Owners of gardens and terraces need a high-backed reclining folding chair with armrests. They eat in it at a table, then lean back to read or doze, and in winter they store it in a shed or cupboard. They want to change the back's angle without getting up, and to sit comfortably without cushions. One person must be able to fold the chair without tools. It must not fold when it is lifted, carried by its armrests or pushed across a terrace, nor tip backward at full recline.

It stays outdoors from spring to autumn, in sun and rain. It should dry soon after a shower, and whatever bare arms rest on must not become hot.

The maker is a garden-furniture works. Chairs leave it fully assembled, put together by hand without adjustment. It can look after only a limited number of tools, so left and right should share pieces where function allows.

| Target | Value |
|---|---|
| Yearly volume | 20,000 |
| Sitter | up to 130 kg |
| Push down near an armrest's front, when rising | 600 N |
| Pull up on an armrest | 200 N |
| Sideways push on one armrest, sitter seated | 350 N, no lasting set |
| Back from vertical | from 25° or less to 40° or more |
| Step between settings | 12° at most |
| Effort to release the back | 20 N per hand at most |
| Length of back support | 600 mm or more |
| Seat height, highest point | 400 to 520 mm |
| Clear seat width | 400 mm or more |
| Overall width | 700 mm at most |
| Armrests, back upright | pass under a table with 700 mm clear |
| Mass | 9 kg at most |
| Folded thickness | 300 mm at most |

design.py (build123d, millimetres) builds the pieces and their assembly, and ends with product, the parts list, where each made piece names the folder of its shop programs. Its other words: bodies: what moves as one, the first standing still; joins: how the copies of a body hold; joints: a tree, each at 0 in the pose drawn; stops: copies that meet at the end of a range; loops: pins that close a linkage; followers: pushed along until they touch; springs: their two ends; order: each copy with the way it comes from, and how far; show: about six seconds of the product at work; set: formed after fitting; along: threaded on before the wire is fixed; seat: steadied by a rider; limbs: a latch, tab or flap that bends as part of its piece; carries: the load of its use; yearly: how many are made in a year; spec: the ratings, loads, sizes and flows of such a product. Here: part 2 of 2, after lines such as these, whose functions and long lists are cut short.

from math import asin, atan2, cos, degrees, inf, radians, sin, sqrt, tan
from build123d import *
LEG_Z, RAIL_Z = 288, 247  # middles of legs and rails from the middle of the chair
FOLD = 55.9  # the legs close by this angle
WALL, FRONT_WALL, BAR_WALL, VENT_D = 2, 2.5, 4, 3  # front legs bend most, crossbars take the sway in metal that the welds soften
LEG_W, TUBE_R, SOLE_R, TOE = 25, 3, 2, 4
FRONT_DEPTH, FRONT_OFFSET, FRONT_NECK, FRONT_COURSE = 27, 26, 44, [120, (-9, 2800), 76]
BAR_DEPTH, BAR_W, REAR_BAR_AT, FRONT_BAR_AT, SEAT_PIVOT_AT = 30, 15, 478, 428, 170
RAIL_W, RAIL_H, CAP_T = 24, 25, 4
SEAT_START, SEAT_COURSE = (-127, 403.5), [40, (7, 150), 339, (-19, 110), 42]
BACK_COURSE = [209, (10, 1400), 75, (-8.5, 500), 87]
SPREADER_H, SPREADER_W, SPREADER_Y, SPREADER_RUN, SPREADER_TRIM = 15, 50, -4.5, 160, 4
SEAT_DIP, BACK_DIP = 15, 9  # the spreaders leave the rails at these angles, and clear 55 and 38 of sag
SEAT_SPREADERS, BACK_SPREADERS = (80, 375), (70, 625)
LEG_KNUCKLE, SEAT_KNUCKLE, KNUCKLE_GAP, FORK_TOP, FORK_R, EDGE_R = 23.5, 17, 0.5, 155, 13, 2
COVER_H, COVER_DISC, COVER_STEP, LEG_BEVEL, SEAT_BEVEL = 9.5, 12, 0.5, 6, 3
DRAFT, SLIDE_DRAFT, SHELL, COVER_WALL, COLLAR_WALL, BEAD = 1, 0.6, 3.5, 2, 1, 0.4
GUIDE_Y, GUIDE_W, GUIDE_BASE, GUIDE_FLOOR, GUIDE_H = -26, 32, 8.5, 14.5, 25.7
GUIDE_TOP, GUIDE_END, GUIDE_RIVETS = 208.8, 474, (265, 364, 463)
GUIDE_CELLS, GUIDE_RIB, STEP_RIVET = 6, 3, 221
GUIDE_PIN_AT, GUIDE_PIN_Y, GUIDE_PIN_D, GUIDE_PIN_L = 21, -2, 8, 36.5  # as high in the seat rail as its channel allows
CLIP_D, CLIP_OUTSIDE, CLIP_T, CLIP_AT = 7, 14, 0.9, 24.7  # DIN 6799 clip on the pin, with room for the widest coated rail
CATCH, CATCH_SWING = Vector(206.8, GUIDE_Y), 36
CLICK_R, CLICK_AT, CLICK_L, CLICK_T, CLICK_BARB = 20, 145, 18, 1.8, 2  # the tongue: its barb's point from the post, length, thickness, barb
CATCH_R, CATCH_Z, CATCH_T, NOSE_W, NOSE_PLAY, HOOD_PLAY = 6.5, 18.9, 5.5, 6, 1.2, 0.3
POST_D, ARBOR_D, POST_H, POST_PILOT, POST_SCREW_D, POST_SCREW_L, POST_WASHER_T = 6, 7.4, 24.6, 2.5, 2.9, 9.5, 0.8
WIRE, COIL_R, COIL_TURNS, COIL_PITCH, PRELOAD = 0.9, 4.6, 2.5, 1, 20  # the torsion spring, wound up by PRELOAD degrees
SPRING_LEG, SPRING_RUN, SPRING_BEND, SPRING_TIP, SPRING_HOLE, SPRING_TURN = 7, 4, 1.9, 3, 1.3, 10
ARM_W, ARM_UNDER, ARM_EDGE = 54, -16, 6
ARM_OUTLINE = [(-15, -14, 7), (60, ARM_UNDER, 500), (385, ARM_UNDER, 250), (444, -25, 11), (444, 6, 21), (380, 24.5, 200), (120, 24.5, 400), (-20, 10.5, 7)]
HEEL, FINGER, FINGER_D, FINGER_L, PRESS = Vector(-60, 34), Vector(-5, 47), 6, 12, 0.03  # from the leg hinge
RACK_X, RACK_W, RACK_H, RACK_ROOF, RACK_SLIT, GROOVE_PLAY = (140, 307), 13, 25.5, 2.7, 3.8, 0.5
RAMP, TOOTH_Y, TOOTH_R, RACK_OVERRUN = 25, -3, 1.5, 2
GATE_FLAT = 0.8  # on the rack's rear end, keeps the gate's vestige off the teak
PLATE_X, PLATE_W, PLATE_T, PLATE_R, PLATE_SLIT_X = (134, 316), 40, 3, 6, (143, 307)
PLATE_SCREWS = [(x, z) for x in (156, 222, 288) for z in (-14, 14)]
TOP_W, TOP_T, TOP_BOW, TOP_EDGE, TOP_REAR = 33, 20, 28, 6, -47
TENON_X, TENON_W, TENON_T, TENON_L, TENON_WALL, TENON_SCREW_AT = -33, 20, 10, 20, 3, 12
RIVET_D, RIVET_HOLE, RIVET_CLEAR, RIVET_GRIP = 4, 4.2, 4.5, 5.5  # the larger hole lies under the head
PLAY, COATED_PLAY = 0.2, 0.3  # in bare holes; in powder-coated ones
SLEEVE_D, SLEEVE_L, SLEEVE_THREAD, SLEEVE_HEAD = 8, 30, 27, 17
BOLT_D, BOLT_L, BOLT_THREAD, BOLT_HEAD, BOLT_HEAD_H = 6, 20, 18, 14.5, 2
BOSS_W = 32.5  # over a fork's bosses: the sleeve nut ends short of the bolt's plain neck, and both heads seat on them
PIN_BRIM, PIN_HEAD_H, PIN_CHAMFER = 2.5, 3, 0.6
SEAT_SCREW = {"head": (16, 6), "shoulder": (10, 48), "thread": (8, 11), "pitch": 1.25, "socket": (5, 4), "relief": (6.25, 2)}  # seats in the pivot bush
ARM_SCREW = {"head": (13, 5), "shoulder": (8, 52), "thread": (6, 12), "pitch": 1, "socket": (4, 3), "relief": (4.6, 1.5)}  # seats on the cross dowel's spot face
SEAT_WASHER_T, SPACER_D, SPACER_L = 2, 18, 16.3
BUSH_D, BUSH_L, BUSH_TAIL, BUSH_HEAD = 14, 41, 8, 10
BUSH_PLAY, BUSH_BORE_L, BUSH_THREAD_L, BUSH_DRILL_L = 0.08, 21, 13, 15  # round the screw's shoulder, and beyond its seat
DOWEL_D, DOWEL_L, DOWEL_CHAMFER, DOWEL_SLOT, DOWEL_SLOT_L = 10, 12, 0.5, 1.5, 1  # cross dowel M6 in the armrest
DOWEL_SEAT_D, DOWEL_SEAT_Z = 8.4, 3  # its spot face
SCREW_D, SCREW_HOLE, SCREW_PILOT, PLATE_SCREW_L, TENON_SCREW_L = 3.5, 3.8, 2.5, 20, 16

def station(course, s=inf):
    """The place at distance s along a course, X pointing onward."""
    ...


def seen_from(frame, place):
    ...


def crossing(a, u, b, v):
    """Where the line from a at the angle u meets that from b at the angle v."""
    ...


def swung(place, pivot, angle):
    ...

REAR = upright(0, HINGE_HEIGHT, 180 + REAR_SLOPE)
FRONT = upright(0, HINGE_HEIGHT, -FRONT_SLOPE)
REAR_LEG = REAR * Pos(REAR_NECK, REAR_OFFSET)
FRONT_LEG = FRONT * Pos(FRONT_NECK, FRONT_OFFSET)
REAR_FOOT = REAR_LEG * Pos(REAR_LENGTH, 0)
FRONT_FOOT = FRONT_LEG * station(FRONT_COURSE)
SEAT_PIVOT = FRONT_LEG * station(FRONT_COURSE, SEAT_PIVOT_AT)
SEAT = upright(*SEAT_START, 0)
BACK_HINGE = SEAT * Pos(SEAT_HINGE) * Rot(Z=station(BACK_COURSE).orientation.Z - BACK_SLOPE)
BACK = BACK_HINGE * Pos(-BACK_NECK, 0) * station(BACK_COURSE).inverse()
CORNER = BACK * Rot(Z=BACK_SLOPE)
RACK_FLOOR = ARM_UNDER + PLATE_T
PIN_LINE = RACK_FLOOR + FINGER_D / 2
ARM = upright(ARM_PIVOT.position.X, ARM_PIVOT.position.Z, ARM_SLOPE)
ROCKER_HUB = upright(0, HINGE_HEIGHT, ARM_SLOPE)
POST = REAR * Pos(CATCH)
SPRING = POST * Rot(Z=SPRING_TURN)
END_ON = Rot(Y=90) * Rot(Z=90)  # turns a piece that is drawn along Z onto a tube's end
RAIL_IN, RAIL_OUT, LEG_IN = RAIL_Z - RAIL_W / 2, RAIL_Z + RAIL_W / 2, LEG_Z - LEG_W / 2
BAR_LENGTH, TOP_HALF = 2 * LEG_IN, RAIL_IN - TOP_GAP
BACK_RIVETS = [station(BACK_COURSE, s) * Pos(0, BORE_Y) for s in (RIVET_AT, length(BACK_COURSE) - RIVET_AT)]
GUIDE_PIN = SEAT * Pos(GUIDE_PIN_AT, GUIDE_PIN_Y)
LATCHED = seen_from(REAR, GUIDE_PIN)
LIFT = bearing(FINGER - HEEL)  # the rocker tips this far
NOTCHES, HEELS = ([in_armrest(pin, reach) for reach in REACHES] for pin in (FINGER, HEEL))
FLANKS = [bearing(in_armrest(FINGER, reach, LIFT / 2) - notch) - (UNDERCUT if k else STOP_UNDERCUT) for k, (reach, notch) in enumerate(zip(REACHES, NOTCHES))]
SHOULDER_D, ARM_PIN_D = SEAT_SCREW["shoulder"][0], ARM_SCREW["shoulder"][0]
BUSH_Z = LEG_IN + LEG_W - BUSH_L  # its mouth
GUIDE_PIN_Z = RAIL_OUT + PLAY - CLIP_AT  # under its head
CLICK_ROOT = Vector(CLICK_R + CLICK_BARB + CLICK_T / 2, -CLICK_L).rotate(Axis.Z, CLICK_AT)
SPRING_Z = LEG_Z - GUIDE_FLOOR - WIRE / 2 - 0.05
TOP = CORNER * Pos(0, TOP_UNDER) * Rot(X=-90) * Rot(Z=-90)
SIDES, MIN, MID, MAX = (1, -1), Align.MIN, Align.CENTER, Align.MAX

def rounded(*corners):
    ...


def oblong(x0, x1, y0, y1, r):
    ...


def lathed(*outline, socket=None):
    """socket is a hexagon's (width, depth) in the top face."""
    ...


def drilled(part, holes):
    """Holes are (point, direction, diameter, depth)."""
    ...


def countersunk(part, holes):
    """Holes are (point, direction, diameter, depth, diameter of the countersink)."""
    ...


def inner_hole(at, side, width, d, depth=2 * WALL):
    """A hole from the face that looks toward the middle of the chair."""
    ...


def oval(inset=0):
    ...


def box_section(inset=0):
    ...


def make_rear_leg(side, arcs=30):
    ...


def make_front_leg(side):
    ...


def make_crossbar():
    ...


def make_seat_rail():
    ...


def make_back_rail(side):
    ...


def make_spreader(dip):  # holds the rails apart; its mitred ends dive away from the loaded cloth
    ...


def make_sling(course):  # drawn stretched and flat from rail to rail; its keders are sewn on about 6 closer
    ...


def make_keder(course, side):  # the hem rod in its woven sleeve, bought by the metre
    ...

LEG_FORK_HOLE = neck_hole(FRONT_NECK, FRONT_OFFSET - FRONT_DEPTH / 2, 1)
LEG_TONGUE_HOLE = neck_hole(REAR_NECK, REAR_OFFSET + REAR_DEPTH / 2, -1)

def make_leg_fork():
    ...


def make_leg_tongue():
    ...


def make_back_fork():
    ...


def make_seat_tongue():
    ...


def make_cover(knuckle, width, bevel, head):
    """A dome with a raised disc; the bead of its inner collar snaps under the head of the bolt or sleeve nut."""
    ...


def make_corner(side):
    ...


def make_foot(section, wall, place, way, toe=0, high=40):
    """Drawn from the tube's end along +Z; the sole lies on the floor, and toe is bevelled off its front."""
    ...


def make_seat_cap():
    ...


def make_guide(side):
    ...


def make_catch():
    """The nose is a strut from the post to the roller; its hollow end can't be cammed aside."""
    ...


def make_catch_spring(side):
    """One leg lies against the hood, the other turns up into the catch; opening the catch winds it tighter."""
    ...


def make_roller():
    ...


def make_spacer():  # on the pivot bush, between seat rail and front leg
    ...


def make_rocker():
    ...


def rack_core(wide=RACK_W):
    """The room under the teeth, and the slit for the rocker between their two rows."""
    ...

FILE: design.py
def make_rack():
    """Z runs up from the plate, which clamps it into the armrest's groove."""
    with BuildPart() as rack:
        with BuildSketch():
            with Locations((sum(RACK_X) / 2, 0)):
                SlotOverall(RACK_X[1] - RACK_X[0], RACK_W)
            split(bisect_by=Plane.YZ.offset(RACK_X[0] + GATE_FLAT))
        extrude(amount=RACK_H, taper=SLIDE_DRAFT)
        add(rack_core(), mode=Mode.SUBTRACT)
    return rack.part

def make_rack_plate():
    """Z runs down from the rack."""
    with BuildPart() as plate:
        with BuildSketch():
            add(oblong(*PLATE_X, -PLATE_W / 2, PLATE_W / 2, PLATE_R))
            with Locations((sum(PLATE_SLIT_X) / 2, 0)):
                SlotOverall(PLATE_SLIT_X[1] - PLATE_SLIT_X[0], RACK_SLIT, mode=Mode.SUBTRACT)
        extrude(amount=PLATE_T)
        with Locations(*[(x, y, PLATE_T) for x, y in PLATE_SCREWS]):
            CounterSinkHole(SCREW_HOLE / 2, SCREW_D, PLATE_T, 90)
    return plate.part


# ---------------------------------------------------------------- headed pins and screws
def headed_outline(head, *steps):
    """head and the steps of the shank are (diameter, length)."""
    outline, z, c = [(0, head[1]), (head[0] / 2 - PIN_CHAMFER, head[1]), (head[0] / 2, head[1] - PIN_CHAMFER), (head[0] / 2, 0)], 0, PIN_CHAMFER
    for size, long in steps:
        outline += [(size / 2, z), (size / 2, z := z - long)]
    return [*outline[:-1], (size / 2, z + c), (size / 2 - c, z), (0, z)]


GUIDE_PIN_SIZES = ((GUIDE_PIN_D + 2 * PIN_BRIM, PIN_HEAD_H), (GUIDE_PIN_D, GUIDE_PIN_L))
CLIP_GROOVE = (-CLIP_AT - CLIP_T - 0.05, -CLIP_AT)


def make_guide_pin():
    with BuildPart() as pin:
        add(lathed(*headed_outline(*GUIDE_PIN_SIZES)))
        add(Pos(Z=CLIP_GROOVE[0]) * make_washer(CLIP_D, CLIP_OUTSIDE, CLIP_GROOVE[1] - CLIP_GROOVE[0]), mode=Mode.SUBTRACT)
    return pin.part


def make_shoulder_screw(sizes):
    with BuildPart() as screw:
        add(lathed(*headed_outline(sizes["head"], sizes["shoulder"], sizes["thread"]), socket=sizes["socket"]))
        (neck, long), (outside, shoulder) = sizes["relief"], sizes["shoulder"]  # between thread and shoulder
        add(Pos(Z=-shoulder - long) * make_washer(neck, outside, long), mode=Mode.SUBTRACT)
    return screw.part


def bush_outline(peened=True):
    """From the mouth along -Z. Before it is peened the tail is straight, and longer by the metal of its head."""
    r, tail, head, bore, step = BUSH_D / 2, BUSH_TAIL / 2, BUSH_HEAD / 2, (SHOULDER_D + BUSH_PLAY) / 2, FRONT_WALL - BUSH_L
    sink = head - tail
    end = -BUSH_L if peened else -BUSH_L - sink**2 * (head + 2 * tail) / (3 * tail**2)
    tip = [(tail, end + sink), (head, end)] if peened else [(tail, end)]
    return [(0, -BUSH_BORE_L), (bore, -BUSH_BORE_L), (bore, 0), (r, 0), (r, step + PIN_CHAMFER), (r - PIN_CHAMFER, step), (tail, step), *tip, (0, end)]


def make_pivot_bush(peened=True):
    """Knurled where it is pressed into the leg's inner wall."""
    size, seat, down = SEAT_SCREW["thread"][0], Vector(0, 0, -BUSH_BORE_L), Vector(0, 0, -1)
    return drilled(lathed(*bush_outline(peened)), [(seat, down, size, BUSH_THREAD_L), (seat, down, size - SEAT_SCREW["pitch"], BUSH_DRILL_L)])


def make_cross_dowel():
    """Its thread runs along Z, from the spot face that the arm screw's shoulder seats on; its slot lies toward -Y."""
    with BuildPart() as dowel:
        Cylinder(DOWEL_D / 2, DOWEL_L, rotation=(90, 0, 0))
        chamfer(dowel.edges().filter_by(GeomType.CIRCLE), DOWEL_CHAMFER)
        with Locations((0, 0, DOWEL_D / 2)):
            CounterBoreHole(ARM_SCREW["thread"][0] / 2, DOWEL_SEAT_D / 2, DOWEL_D / 2 - DOWEL_SEAT_Z)
        with Locations((0, -DOWEL_L / 2)):
            Box(DOWEL_SLOT, 2 * DOWEL_SLOT_L, DOWEL_D, mode=Mode.SUBTRACT)
    return dowel.part


# ---------------------------------------------------------------- teak
RACK_GROOVES = ((PLATE_X, PLATE_W, PLATE_R, PLATE_T), (RACK_X, RACK_W, RACK_W / 2, PLATE_T + RACK_H))  # length, width, radius, depth
PILOT_L = PLATE_SCREW_L + 1
TENON_SCREWS = [Vector(s * (TOP_HALF - TENON_SCREW_AT), TENON_X) for s in SIDES]
TOP_RAIL_HOLES = [(at, Vector(0, 0, 1), SCREW_HOLE, TENON_SCREW_L + 0.5, 2 * SCREW_D) for at in TENON_SCREWS]  # from below


def pivot_holes(side):  # for the arm screw's shoulder and thread, and from below for its cross dowel
    size, long = ARM_SCREW["thread"]
    return [(Vector(0, ARM_UNDER), Vector(0, 1), DOWEL_D + PLAY, DOWEL_L / 2 - ARM_UNDER),
            inner_hole(Vector(), side, ARM_W, ARM_PIN_D + PLAY, ARM_W / 2), inner_hole(Vector(), side, ARM_W, size + 1, ARM_W / 2 + long)]


def groove_outline(x, wide, r):
    play = GROOVE_PLAY / 2
    return oblong(x[0] - play, x[1] + play, -wide / 2 - play, wide / 2 + play, r)


def make_armrest(side):
    with BuildPart() as arm:
        extrude(rounded(*ARM_OUTLINE), ARM_W / 2, both=True)
        fillet(arm.edges().group_by(Axis.Z)[0] + arm.edges().group_by(Axis.Z)[-1], ARM_EDGE)
        for *outline, depth in RACK_GROOVES:
            with BuildSketch(Plane.XZ.offset(-ARM_UNDER - depth)):
                add(groove_outline(*outline))
            extrude(amount=2 * depth, mode=Mode.SUBTRACT)
    pilots = [(Vector(x, ARM_UNDER, z), Vector(0, 1), SCREW_PILOT, PILOT_L) for x, z in PLATE_SCREWS]
    return drilled(arm.part, [*pilots, *pivot_holes(side)])


def top_rail_outline(half=TOP_HALF):
    r = (RAIL_IN**2 + TOP_BOW**2) / (2 * TOP_BOW)
    with BuildSketch() as outline:
        for y, mode in ((TOP_REAR, Mode.ADD), (TOP_REAR + TOP_W, Mode.SUBTRACT)):
            with Locations((0, y - TOP_BOW + r)):
                Circle(r, mode=mode)
        Rectangle(2 * half, half, mode=Mode.INTERSECT)
    return outline.face()


def make_top_rail():
    """X along the rail, Z through its thickness."""
    with BuildPart() as rail:
        extrude(top_rail_outline(), TOP_T)
        fillet(rail.edges().filter_by(GeomType.CIRCLE), TOP_EDGE)
        for s in SIDES:  # mortises
            with BuildSketch(Plane.YZ.offset(s * TOP_HALF)):
                with Locations((TENON_X, TOP_T / 2)):
                    SlotOverall(TENON_W, TENON_T)
            extrude(amount=-s * (TENON_L + 1), mode=Mode.SUBTRACT)
    return countersunk(rail.part, TOP_RAIL_HOLES)

# ---------------------------------------------------------------- bought parts: the head bears on Z = 0, the shank points to -Z
def make_washer(bore, outside, thick):
    return lathed((bore / 2, 0), (outside / 2, 0), (outside / 2, thick), (bore / 2, thick))


def make_clip():
    with BuildPart() as clip:
        add(make_washer(CLIP_D, CLIP_OUTSIDE, CLIP_T))
        Box(CLIP_OUTSIDE, 0.85 * CLIP_D, 4 * CLIP_T, align=(MIN, MID, MID), mode=Mode.SUBTRACT)
    return clip.part


def make_catch_screw():
    r = POST_SCREW_D / 2
    return lathed((0, 2.4), (1.8, 2.4), (2.75, 1.4), (2.75, 0), (r, 0), (r, 2.3 - POST_SCREW_L), (0.3, -POST_SCREW_L), (0, -POST_SCREW_L), socket=(2, 1.4))

def make_sleeve_nut():
    r, head, floor = SLEEVE_D / 2, SLEEVE_HEAD / 2, SLEEVE_THREAD - SLEEVE_L
    return lathed((0, BOLT_HEAD_H), (head, BOLT_HEAD_H, 1.2), (head, 0), (r, 0), (r, -SLEEVE_L), (BOLT_D / 2, -SLEEVE_L), (BOLT_D / 2, floor), (0, floor), socket=(4, 4))


def make_hinge_bolt():
    r, head, neck = BOLT_D / 2, BOLT_HEAD / 2, BOLT_THREAD - BOLT_L
    shank = [(2.65, 0), (2.65, neck), (r, neck), (r, 0.6 - BOLT_L), (r - 0.6, -BOLT_L), (0, -BOLT_L)]
    return lathed((0, BOLT_HEAD_H), (head - 1.6, BOLT_HEAD_H), (head, BOLT_HEAD_H - 0.9), (head, 0), *shank, socket=(4, 2.6))


def make_rivet():  # as set
    r, z = RIVET_D / 2, -RIVET_GRIP
    return lathed((1.2, 1.7), (2.7, 1.4), (4.2, 0.6), (4.2, 0), (r, 0), (r, z), (2.9, z - 1), (2.9, z - 2), (r, z - 4), (1.4, z - 5.6), (0, z - 5.6), (0, 0.5), (1.2, 0.5))


def make_wood_screw(long):
    r = SCREW_D / 2
    return lathed((0, 0), (SCREW_D, 0), (r, -r), (r, 1.2 * SCREW_D - long), (0.15, -long), (0, -long), socket=(2.5, 1.5))


def make_finger_pin():
    with BuildPart() as pin:
        Cylinder(FINGER_D / 2, FINGER_L, align=(MID, MID, MIN))
        chamfer(pin.edges().filter_by(GeomType.CIRCLE), PIN_CHAMFER)
    return pin.part


def across(frame, z, facing=1):
    """A place at z across the chair; its Z looks toward the side given by facing."""
    return frame * Pos(Z=z) * Rot(X=0 if facing > 0 else 180)


def pair(frame, z, facing=0):
    """Right, then left; facing +1 looks outward, -1 inward, 0 stays as drawn."""
    return [across(frame, s * z, s * facing or 1) for s in SIDES]


if __name__ == "__main__":
    crossbar, seat_rail, rack, rivet = make_crossbar(), make_seat_rail(), make_rack(), make_rivet()
    leg_fork, leg_tongue, back_fork, seat_tongue = make_leg_fork(), make_leg_tongue(), make_back_fork(), make_seat_tongue()
    rear_foot, front_foot, cap = make_foot(oval, WALL, REAR_FOOT, 1), make_foot(box_section, FRONT_WALL, FRONT_FOOT, -1, TOE), make_seat_cap()
    knuckles = ((FRONT, LEG_Z), (BACK_HINGE, RAIL_Z))
    bars = (REAR_LEG * Pos(REAR_BAR_AT, 0), FRONT_LEG * station(FRONT_COURSE, FRONT_BAR_AT) * Rot(Z=180))
    seat_spreader, back_spreader = (Pos(0, SPREADER_Y, -RAIL_IN) * Rot(Y=-90) * make_spreader(dip) for dip in (SEAT_DIP, BACK_DIP))
    rivets = [
        *(p for x in (STEP_RIVET, *GUIDE_RIVETS) for p in pair(REAR * Pos(x, GUIDE_Y), LEG_Z - GUIDE_FLOOR, -1)),
        *(p * Rot(X=-90) for p in pair(REAR * Pos(LEG_TONGUE_HOLE[0]), LEG_Z)),
        *(p * Rot(X=90) for p in pair(FRONT * Pos(LEG_FORK_HOLE[0]), LEG_Z)),
        *(p for at in BACK_RIVETS for p in pair(BACK * at, RAIL_IN, -1)),
    ]
    assembly = Compound(children=[
        across(REAR_LEG, LEG_Z) * make_rear_leg(1),  # Right rear leg-1
        across(REAR_LEG, -LEG_Z) * make_rear_leg(-1),  # Left rear leg-1
        across(FRONT_LEG, LEG_Z) * make_front_leg(1),  # Right front leg-1
        across(FRONT_LEG, -LEG_Z) * make_front_leg(-1),  # Left front leg-1
        *[across(at, -LEG_IN) * Rot(Y=-90) * Rot(X=90) * crossbar for at in bars],  # Crossbar
        *[p * END_ON * rear_foot for p in pair(REAR_FOOT, LEG_Z)],  # Rear foot
        *[p * END_ON * front_foot for p in pair(FRONT_FOOT, LEG_Z)],  # Front foot
        *[p * leg_tongue for p in pair(REAR, LEG_Z)],  # Leg tongue
        *[p * leg_fork for p in pair(FRONT, LEG_Z)],  # Leg fork
        across(REAR, LEG_Z) * make_guide(1),  # Right guide-1
        across(REAR, -LEG_Z) * make_guide(-1),  # Left guide-1
        *[p * make_catch() for p in pair(POST, LEG_Z - CATCH_Z - CATCH_T / 2)],  # Catch
        across(SPRING, SPRING_Z) * make_catch_spring(1),  # Right catch spring-1
        across(SPRING, -SPRING_Z) * make_catch_spring(-1),  # Left catch spring-1
        *[p * make_washer(3.2, 9, POST_WASHER_T) for p in pair(POST, LEG_Z - POST_H, -1)],  # Catch washer
        *[p * make_catch_screw() for p in pair(POST, LEG_Z - POST_H - POST_WASHER_T, -1)],  # Catch screw
        *[p * seat_rail for p in pair(SEAT, RAIL_Z)],  # Seat rail
        across(BACK, RAIL_Z) * make_back_rail(1),  # Right back rail-1
        across(BACK, -RAIL_Z) * make_back_rail(-1),  # Left back rail-1
        *[SEAT * station(SEAT_COURSE, s) * seat_spreader for s in SEAT_SPREADERS],  # Seat spreader
        *[BACK * station(BACK_COURSE, s) * back_spreader for s in BACK_SPREADERS],  # Back spreader
        SEAT * make_sling(SEAT_COURSE),  # Seat sling-1
        BACK * make_sling(BACK_COURSE),  # Back sling-1
        across(SEAT, RAIL_Z) * make_keder(SEAT_COURSE, 1),  # Right seat keder-1
        across(SEAT, -RAIL_Z) * make_keder(SEAT_COURSE, -1),  # Left seat keder-1
        across(BACK, RAIL_Z) * make_keder(BACK_COURSE, 1),  # Right back keder-1
        across(BACK, -RAIL_Z) * make_keder(BACK_COURSE, -1),  # Left back keder-1
        *[p * END_ON * cap for p in pair(SEAT * station(SEAT_COURSE), RAIL_Z)],  # Seat cap
        *[p * seat_tongue for p in pair(SEAT, RAIL_Z)],  # Seat tongue
        *[p * back_fork for p in pair(BACK_HINGE, RAIL_Z)],  # Back fork
        across(CORNER, RAIL_Z) * make_corner(1),  # Right corner-1
        across(CORNER, -RAIL_Z) * make_corner(-1),  # Left corner-1
        TOP * make_top_rail(),  # Top rail-1
        across(ARM, LEG_Z) * make_armrest(1),  # Right armrest-1
        across(ARM, -LEG_Z) * make_armrest(-1),  # Left armrest-1
        *[p * Rot(X=-90) * rack for p in pair(ARM * Pos(0, RACK_FLOOR), LEG_Z)],  # Rack
        *[p * Rot(X=90) * make_rack_plate() for p in pair(ARM * Pos(0, RACK_FLOOR), LEG_Z)],  # Rack plate
        *[p * make_rocker() for p in pair(ROCKER_HUB, LEG_Z)],  # Rocker
        *[p * make_cover(LEG_KNUCKLE, LEG_W, LEG_BEVEL, SLEEVE_HEAD) for p in pair(FRONT, LEG_Z + LEG_W / 2, 1)],  # Outer leg cover
        *[p * make_cover(LEG_KNUCKLE, LEG_W, LEG_BEVEL, BOLT_HEAD) for p in pair(FRONT, LEG_IN, -1)],  # Inner leg cover
        *[p * make_cover(SEAT_KNUCKLE, RAIL_W, SEAT_BEVEL, SLEEVE_HEAD) for p in pair(BACK_HINGE, RAIL_OUT, 1)],  # Outer seat cover
        *[p * make_cover(SEAT_KNUCKLE, RAIL_W, SEAT_BEVEL, BOLT_HEAD) for p in pair(BACK_HINGE, RAIL_IN, -1)],  # Inner seat cover
        *[p * make_guide_pin() for p in pair(GUIDE_PIN, GUIDE_PIN_Z, -1)],  # Guide pin
        *[p * Rot(Z=90) * make_clip() for p in pair(GUIDE_PIN * Pos(Z=-CLIP_T / 2), GUIDE_PIN_Z - sum(CLIP_GROOVE) / 2)],  # Clip
        *[p * make_roller() for p in pair(GUIDE_PIN, GUIDE_PIN_Z - CLIP_GROOVE[0] + PLAY / 4, 1)],  # Roller
        *[p * make_shoulder_screw(ARM_SCREW) for p in pair(ARM, LEG_Z - DOWEL_SEAT_Z - ARM_SCREW["shoulder"][1], -1)],  # Arm screw
        *[across(ARM, s * LEG_Z) * Rot(Y=90 + 90 * s) * make_cross_dowel() for s in SIDES],  # Cross dowel
        *[p * make_shoulder_screw(SEAT_SCREW) for p in pair(SEAT_PIVOT, BUSH_Z + BUSH_BORE_L - SEAT_SCREW["shoulder"][1], -1)],  # Seat screw
        *[p * make_spacer() for p in pair(SEAT_PIVOT, RAIL_OUT + SPACER_L / 2)],  # Spacer
        *[p * make_pivot_bush() for p in pair(SEAT_PIVOT, BUSH_Z, -1)],  # Pivot bush
        *[p * make_finger_pin() for p in pair(ROCKER_HUB * Pos(FINGER), LEG_Z - FINGER_L / 2, 1)],  # Finger pin
        *[p * make_finger_pin() for p in pair(ROCKER_HUB * Pos(HEEL), LEG_Z - FINGER_L / 2, 1)],  # Heel pin
        *[p * make_sleeve_nut() for at, z in knuckles for p in pair(at, z + BOSS_W / 2, 1)],  # Sleeve nut
        *[p * make_hinge_bolt() for at, z in knuckles for p in pair(at, z - BOSS_W / 2, -1)],  # Hinge bolt
        *[p * make_washer(10.5, 20, SEAT_WASHER_T) for p in pair(SEAT_PIVOT, RAIL_IN, -1)],  # Seat washer
        *[p * make_washer(8.4, 16, 1.6) for p in pair(ARM, RAIL_OUT, 1) + pair(ARM, RAIL_IN, -1)],  # Arm washer
        *[p * Pos(x, ARM_UNDER, z) * Rot(X=90) * make_wood_screw(PLATE_SCREW_L) for x, z in PLATE_SCREWS for p in pair(ARM, LEG_Z)],  # Plate screw
        *[TOP * Pos(at) * Rot(X=180) * make_wood_screw(TENON_SCREW_L) for at in TENON_SCREWS],  # Tenon screw
        *[p * rivet for p in rivets],  # Rivet
    ])

# Odd copies are on the right, even ones on the left.
ALU, NYLON, ACETAL, STEEL, SPRING_STEEL = "aluminium 6063-T6", "PA6-GF30", "acetal (POM)", "stainless steel 304", "stainless spring steel 301"
GREY, DARK, MESH = "#4f5156 paint", "#38393c plastic", "#7a6860 fabric"
HANDS, ACROSS = (("Right", 1, 1), ("Left", -1, 2)), [0, -1, 0]  # name, side, copy number
STEP_CENTRE = Vector(GUIDE_END, (LATCHED.Y + GUIDE_Y) / 2)
UNLATCH = 2 * degrees(atan2(LATCHED.Y - STEP_CENTRE.Y, STEP_CENTRE.X - LATCHED.X))
FOLDED = seen_from(REAR, swung(SEAT_PIVOT, FRONT, -FOLD))
FOLD_RUN = FOLDED.X + sqrt(seen_from(GUIDE_PIN, SEAT_PIVOT).length ** 2 - (FOLDED.Y - GUIDE_Y) ** 2) - LATCHED.X
SEAT_FOLD = FOLD + (LATCHED - seen_from(REAR, SEAT_PIVOT)).get_angle(Vector(LATCHED.X + FOLD_RUN, GUIDE_Y) - FOLDED)


def made(material, finish, *names, handed=()):
    names += tuple(f"{hand} {name}" for name in handed for hand, _, _ in HANDS)
    return {name: {"folder": name.lower().replace(" ", "_"), "material": material, "finish": finish} for name in names}


def bought(name, material=STEEL, finish="stainless steel", **more):
    return {"bought": name, "material": material, "finish": finish, **more}


def thread(male, d, pitch, tip, long):
    return {"male": male, "d": d, "pitch": pitch, "from": [0, 0, -tip], "to": [0, 0, long - tip]}


def copies(name, *numbers):
    return [f"{name}-{n}" for n in numbers]


def both(*names):
    return [copy for name in names for copy in copies(name, 1, 2)]


def handed(*names):
    return [f"{hand} {name}-1" for name in names for hand, _, _ in HANDS]


def way(frame):
    return [round(v, 4) for v in Plane(frame).x_dir]


def point(place):
    return [round(v, 3) for v in place.position]


def put(what, frame, angle=0):
    """A step of assembly; what is put comes from this angle in frame."""
    return {"put": what, "from": way(frame * Rot(Z=angle)), "travel": 80}


def sideways(what, outside):
    """Two steps across the chair, from outside (1) or from inside (-1)."""
    return [{"put": what[n - 1::2], "from": [0, -s * outside, 0], "travel": 70} for _, s, n in HANDS]


def hinge(name, on, moves, at, **more):
    return {"name": name, "type": "hinge", "on": on, "moves": moves, "at": point(at), "axis": ACROSS, **more}


def turn_slide(name, on, moves, at, along, slide, turn, **more):
    return hinge(name, on, moves, at, type="turn-slide", axis=way(along), about=ACROSS, range={"slide": slide, "turn": turn}, **more)


def pose(lifted, shift, catch=0, unlatched=0, run=0):
    """Armrests, catches (degrees) and rollers (0 in the step, 1 out of it); None leaves a value to the linkage."""
    values = {"Right rack.slide": shift, "Right guide.slide": run}
    for hand, _, _ in HANDS:
        values |= {f"{hand} rack.turn": -lifted * LIFT, f"{hand} catch": catch, f"{hand} guide.turn": unlatched * UNLATCH}
    return {name: v for name, v in values.items() if v is not None}


SHIFTS = [HEELS[0].X - heel.X for heel in HEELS]  # the armrest is drawn forward by these for each setting
STOP = HEELS[0].X + (FINGER - HEEL).length - crossing(NOTCHES[0], FLANKS[0], Vector(0, PIN_LINE), 0).X  # the lifted finger meets the first flank
FOLDING = pose(True, STOP, 0, 1, None)  # the catches have sprung shut behind the rollers
TRIP, NOSE_ASIDE = 0.55, 22  # the leaving roller meets the catch's tail after this much of its step; coming back, it turns the nose this far
PLATE_COPIES = range(0, 2 * len(PLATE_SCREWS), 2)

product = {
    "name": "Reclining folding garden armchair",
    "yearly": 20000,
    "pieces": {
        **made(ALU, GREY, "Crossbar", "Seat rail", "Seat spreader", "Back spreader", handed=("rear leg", "front leg", "back rail")),
        **made(NYLON, DARK, "Leg fork", "Leg tongue", "Back fork", "Seat tongue", "Rack", "Roller", "Catch", handed=("guide", "corner")),
        **made("PP", DARK, "Rear foot", "Front foot", "Seat cap", "Outer leg cover", "Inner leg cover", "Outer seat cover", "Inner seat cover"),
        **made(ACETAL, "black plastic", "Spacer"),
        **made("fabric", MESH, "Seat sling", "Back sling"),  # PVC-coated polyester mesh
        **made("teak", "teak", "Top rail", handed=("armrest",)),
        **made(STEEL, "stainless steel", "Guide pin", "Arm screw", "Seat screw", "Cross dowel", "Rocker", "Rack plate"),
        "Pivot bush": {"folder": "pivot_bush", "material": STEEL, "finish": GREY, "set": True},
        **made(SPRING_STEEL, "stainless steel", handed=("catch spring",)),
        **{f"{hand} {name} keder": bought("keder 6 mm, PVC rod in a woven sleeve with a 15 mm flag", "fabric", MESH)
           for hand, _, _ in HANDS for name in ("seat", "back")},
        "Finger pin": bought(f"ISO2338 {FINGER_D}x{FINGER_L}"),
        "Heel pin": bought(f"ISO2338 {FINGER_D}x{FINGER_L}"),
        "Plate screw": bought(f"WOOD {SCREW_D}x{PLATE_SCREW_L}"),
        "Tenon screw": bought(f"WOOD {SCREW_D}x{TENON_SCREW_L}"),
        "Catch screw": bought(f"TAPPING {POST_SCREW_D}x{POST_SCREW_L}", finish="black paint"),
        "Catch washer": bought("large washer ISO7093 M3, 9 x 0.8, stainless A2, black", finish="black paint"),
        "Clip": bought(f"DIN6799 {CLIP_D}", SPRING_STEEL),
        "Seat washer": bought("NYLON M10", "PA6", "black plastic"),
        "Arm washer": bought("NYLON M8", "PA6", "black plastic"),
        "Rivet": bought("blind rivet 4 x 10, dome, stainless A2, black head, grip 4.5 to 6.5", finish="black paint", set=True),
        "Hinge bolt": bought("furniture connector bolt M6 x 20, 4 mm hex socket, locking patch, stainless A2", threads=[thread(True, BOLT_D, 1, BOLT_L, BOLT_THREAD)]),
        "Sleeve nut": bought("sleeve nut M6 x 30, flat head 17, hexagon socket 4, nickel-plated brass", "brass C360", "nickel", threads=[thread(False, BOLT_D, 1, SLEEVE_L, SLEEVE_THREAD)]),
    },
    "bodies": {
        "rear legs": [],
        "front legs": [*handed("front leg"), "Crossbar-2", *copies("Rivet", 11, 12),
                       *both("Front foot", "Leg fork", "Pivot bush", "Seat screw", "Hinge bolt", "Sleeve nut", "Outer leg cover", "Inner leg cover")],
        "seat": [*both("Seat rail", "Seat spreader", "Seat cap", "Seat tongue", "Guide pin", "Clip", "Spacer", "Seat washer"), "Seat sling-1", *handed("seat keder")],
        "back": [*handed("back rail", "back keder", "corner"), "Back sling-1", "Top rail-1", *copies("Hinge bolt", 3, 4), *copies("Sleeve nut", 3, 4),
                 *both("Back spreader", "Back fork", "Tenon screw", "Outer seat cover", "Inner seat cover"), *copies("Arm washer", 1, 2, 3, 4), *copies("Rivet", 13, 14, 15, 16)],
        **{f"{hand} arm": [f"{hand} armrest-1", f"Rack-{n}", f"Rack plate-{n}", f"Arm screw-{n}", f"Cross dowel-{n}", *copies("Plate screw", *(n + k for k in PLATE_COPIES))]
           for hand, _, n in HANDS},
        **{f"{hand} rocker": [f"Rocker-{n}", f"Finger pin-{n}", f"Heel pin-{n}"] for hand, _, n in HANDS},
        **{f"{hand} roller": [f"Roller-{n}"] for hand, _, n in HANDS},
        **{f"{hand} catch": [f"Catch-{n}"] for hand, _, n in HANDS},
    },
    "joins": [join for hand, _, n in HANDS for join in (
        ["Crossbar-1", f"{hand} rear leg-1", "weld"], ["Crossbar-2", f"{hand} front leg-1", "weld"],  # TIG
        *([spreader, f"Seat rail-{n}", "weld"] for spreader in both("Seat spreader")),
        *([spreader, f"{hand} back rail-1", "weld"] for spreader in both("Back spreader")),
        [f"Rear foot-{n}", f"{hand} rear leg-1", "snap"], [f"Front foot-{n}", f"{hand} front leg-1", "snap"], [f"Seat cap-{n}", f"Seat rail-{n}", "snap"],
        [f"Leg fork-{n}", f"{hand} front leg-1", "press"],  # on its crush ribs, then riveted
        [f"Pivot bush-{n}", f"{hand} front leg-1", "stake"], [f"Finger pin-{n}", f"Rocker-{n}", "press"], [f"Heel pin-{n}", f"Rocker-{n}", "press"],
        [f"Seat screw-{n}", f"Pivot bush-{n}", "glue"], [f"Arm screw-{n}", f"Cross dowel-{n}", "glue"],  # medium-strength anaerobic threadlocker, for stainless
        [f"Outer leg cover-{n}", f"Sleeve nut-{n}", "snap"], [f"Inner leg cover-{n}", f"Hinge bolt-{n}", "snap"],
        [f"Outer seat cover-{n}", f"Sleeve nut-{n + 2}", "snap"], [f"Inner seat cover-{n}", f"Hinge bolt-{n + 2}", "snap"],
        [f"{hand} seat keder-1", "Seat sling-1", "sew"], [f"{hand} back keder-1", "Back sling-1", "sew"])],

    "joints": [
        hinge("legs", "rear legs", "front legs", FRONT, range=[-FOLD, 0], after=FOLDING),
        hinge("seat", "front legs", "seat", SEAT_PIVOT, range=[0, SEAT_FOLD], after=FOLDING),
        hinge("back", "seat", "back", BACK_HINGE),  # not all round: the racks bound it to -30 .. 0 degrees, and the rear legs to -120 in the fold
        *(hinge(f"{hand} arm", "back", f"{hand} arm", across(ARM, s * LEG_Z)) for hand, s, _ in HANDS),
        # Lifting an armrest tips its rocker about the heel (turn); then the rocker runs along the plate (slide).
        *(turn_slide(f"{hand} rack", f"{hand} arm", f"{hand} rocker", across(ARM * Pos(HEELS[0]), s * LEG_Z), ARM * Rot(Z=180),
                     [STOP, SHIFTS[-1] + RACK_OVERRUN], [-LIFT, 0], holds_by=[f"Finger pin-{n}", f"Rack-{n}"], after=pose(True, None)) for hand, s, n in HANDS),
        *(hinge(f"{hand} catch", "rear legs", f"{hand} catch", across(POST, s * (LEG_Z - CATCH_Z)), range=[0, CATCH_SWING]) for hand, s, _ in HANDS),
        # Each roller leaves its step sideways, then runs down the guide (slide); that short move is given as a turn about a far centre
        *(turn_slide(f"{hand} guide", "rear legs", f"{hand} roller", across(REAR * Pos(STEP_CENTRE), s * (RAIL_Z + RAIL_W)), REAR,
                     [0, FOLD_RUN], [0, UNLATCH], lifted=True, holds_by=[f"Catch-{n}", f"Roller-{n}"], after=FOLDING) for hand, s, n in HANDS),
    ],
    "limbs": [{"name": f"{hand} click", "of": f"Catch-{n}", "box": [[-CLICK_L - 4, CATCH_R + 2, -CATCH_T], [CLICK_ROOT.X + 1, CLICK_ROOT.Y - 2, CATCH_T]],
               "at": point(across(POST * Pos(CLICK_ROOT), s * (LEG_Z - CATCH_Z - CATCH_T / 2))), "axis": [0, 1, 0], "range": [0, 5]} for hand, s, n in HANDS],
    "followers": [{"joint": f"{hand} click", "between": [f"{hand} click", f"{hand} guide-1"], "toward": -1} for hand, _, _ in HANDS],
    "stops": [{"joint": "Right guide.slide", "at": FOLD_RUN, "between": ["Rear foot-1", "Right front leg-1"]},
              {"joint": "Right rack.slide", "at": STOP, "between": ["Finger pin-1", "Rack-1"]},
              {"joint": "Right rack.slide", "at": SHIFTS[-1] + RACK_OVERRUN, "between": ["Heel pin-1", "Rack-1"]},
              *({"joint": f"{hand} catch", "at": at, "between": [f"Catch-{n}", f"{hand} guide-1"]} for hand, _, n in HANDS for at in (0, CATCH_SWING))],
    "loops": [loop for hand, s, _ in HANDS for loop in (
        {"between": [f"{hand} roller", "seat"], "at": point(across(GUIDE_PIN, s * (RAIL_Z + RAIL_W))), "axis": ACROSS},
        {"between": ["front legs", f"{hand} rocker"], "at": point(across(FRONT, s * LEG_Z)), "axis": ACROSS})],
    "springs": [{"copy": f"{hand} catch spring-1", "from": ["rear legs", point(across(SPRING * Pos(-COIL_R, SPRING_LEG), s * SPRING_Z))],
                 "to": [f"{hand} catch", point(across(SPRING * Pos(COIL_R, SPRING_RUN + SPRING_BEND), s * (LEG_Z - CATCH_Z - SPRING_TIP)))]} for hand, s, _ in HANDS],
    "order": [
        {"group": "rear frame", "steps": [
            {"put": ["Crossbar-1"]}, *sideways(handed("rear leg"), 1), put(both("Rear foot"), REAR), put(both("Leg tongue"), REAR, 180),
            *sideways(handed("guide"), -1), *sideways(copies("Rivet", *range(1, 9)), -1),  # set with a long nosepiece, in the slot
            put(copies("Rivet", 9, 10), REAR, 90), *sideways(handed("catch spring"), -1),
            *(step for name in ("Catch", "Catch washer", "Catch screw", "Roller") for step in sideways(both(name), -1))]},
        {"group": "front frame", "steps": [
            {"put": ["Crossbar-2"]}, *sideways(handed("front leg"), 1), *sideways(both("Pivot bush"), -1), *sideways(both("Spacer"), -1),
            put(both("Front foot"), FRONT_FOOT), put(both("Leg fork"), FRONT, 180), put(copies("Rivet", 11, 12), FRONT, -90)]},
        *({"group": f"{name} cloth", "steps": [{"put": [f"{name.title()} sling-1"]}, put(handed(f"{name} keder"), frame, -90)]}
          for name, frame in (("seat", SEAT), ("back", BACK))),
        {"group": "seat", "steps": [
            {"put": both("Seat spreader")}, *sideways(both("Seat rail"), 1), {"put": ["@seat cloth"], "along": "Seat rail-1"},  # into both rails at once
            put(both("Seat cap"), SEAT * station(SEAT_COURSE)), put(both("Seat tongue"), SEAT, 180)]},
        {"group": "top", "steps": [{"put": ["Top rail-1"]}, *sideways(handed("corner"), 1)]},
        {"group": "back", "steps": [
            {"put": both("Back spreader")}, *sideways(handed("back rail"), 1), {"put": ["@back cloth"], "along": "Right back rail-1"},
            put(both("Back fork"), BACK_HINGE), put(["@top"], BACK, 180), *sideways(copies("Rivet", 13, 14, 15, 16), -1), put(both("Tenon screw"), CORNER, -90)]},
        *({"group": f"{hand} rocker", "steps": [{"put": [f"Rocker-{n}"]}, {"put": [f"Finger pin-{n}", f"Heel pin-{n}"], "from": ACROSS, "travel": 20}]} for hand, _, n in HANDS),
        *({"group": f"{hand} arm", "steps": [{"put": [f"{hand} armrest-1"]}, *(put(what, ARM, -90) for what in (
            [f"Rack-{n}", f"Cross dowel-{n}"], [f"@{hand} rocker"], [f"Rack plate-{n}"], copies("Plate screw", *(n + k for k in PLATE_COPIES))))]} for hand, _, n in HANDS),
        {"put": ["@rear frame"]}, put(["@seat"], SEAT), *sideways(both("Guide pin"), -1), put(both("Clip"), SEAT, -90), put(["@front frame"], FRONT, 90),
        *sideways(both("Seat washer"), -1), *sideways(both("Seat screw"), -1),
        put(["@back"], BACK_HINGE, 180), *(put([f"@{hand} arm"], ARM, 90) for hand, _, _ in HANDS),
        *sideways(copies("Sleeve nut", 1, 2, 3, 4), 1), *sideways(copies("Hinge bolt", 1, 2, 3, 4), -1),
        put(both("Arm washer"), ARM, 90), *sideways(copies("Arm washer", 3, 4), -1), *sideways(both("Arm screw"), -1),
        *sideways(both("Outer leg cover", "Outer seat cover"), 1), *sideways(both("Inner leg cover", "Inner seat cover"), -1),
    ],
    "show": [{"move": move, "seconds": seconds} for move, seconds in (
        (pose(True, 0), 0.3), (pose(True, SHIFTS[-1]), 1.1), (pose(False, SHIFTS[-1]), 0.3),  # set upright
        ({"Right catch": CATCH_SWING}, 0.3), ({"Left catch": CATCH_SWING}, 0.3),  # click the catches open, one after the other
        (pose(True, SHIFTS[-1], CATCH_SWING), 0.3), (pose(True, SHIFTS[-1], CATCH_SWING, TRIP), 0.2), (pose(True, SHIFTS[-1], 0, 1), 0.2),  # the rollers leave, and trip them
        (pose(True, SHIFTS[2], 0, 1, FOLD_RUN / 2), 0.8), (pose(True, STOP, 0, 1, FOLD_RUN), 1.2),  # fold
        (pose(True, 0, 0, 1), 1.4), (pose(True, 0, NOSE_ASIDE, TRIP), 0.15), (pose(True, 0, NOSE_ASIDE), 0.15), (pose(False, 0), 0.3))],  # open and recline
    "carries": [{"on": ["Seat sling-1"], "newtons": 1500}],
    "spec": {"size": [None, 630, None], "grams": 6600, "loads": [
        {"on": "Back sling-1", "newtons": 410, "way": way(BACK * Rot(Z=-90))},
        {"on": "Right armrest-1", "newtons": 400, "way": ACROSS, "at": point(across(ARM * Pos(NOTCHES[1]), LEG_Z + ARM_W / 2))},
        *({"on": "Right armrest-1", "newtons": newtons, "way": [0, 0, up], "at": point(across(ARM * Pos(ARM_OUTLINE[3][0] - 100, y), LEG_Z))}
          for newtons, up, y in ((700, -1, ARM_OUTLINE[5][1]), (250, 1, ARM_UNDER)))]},
}
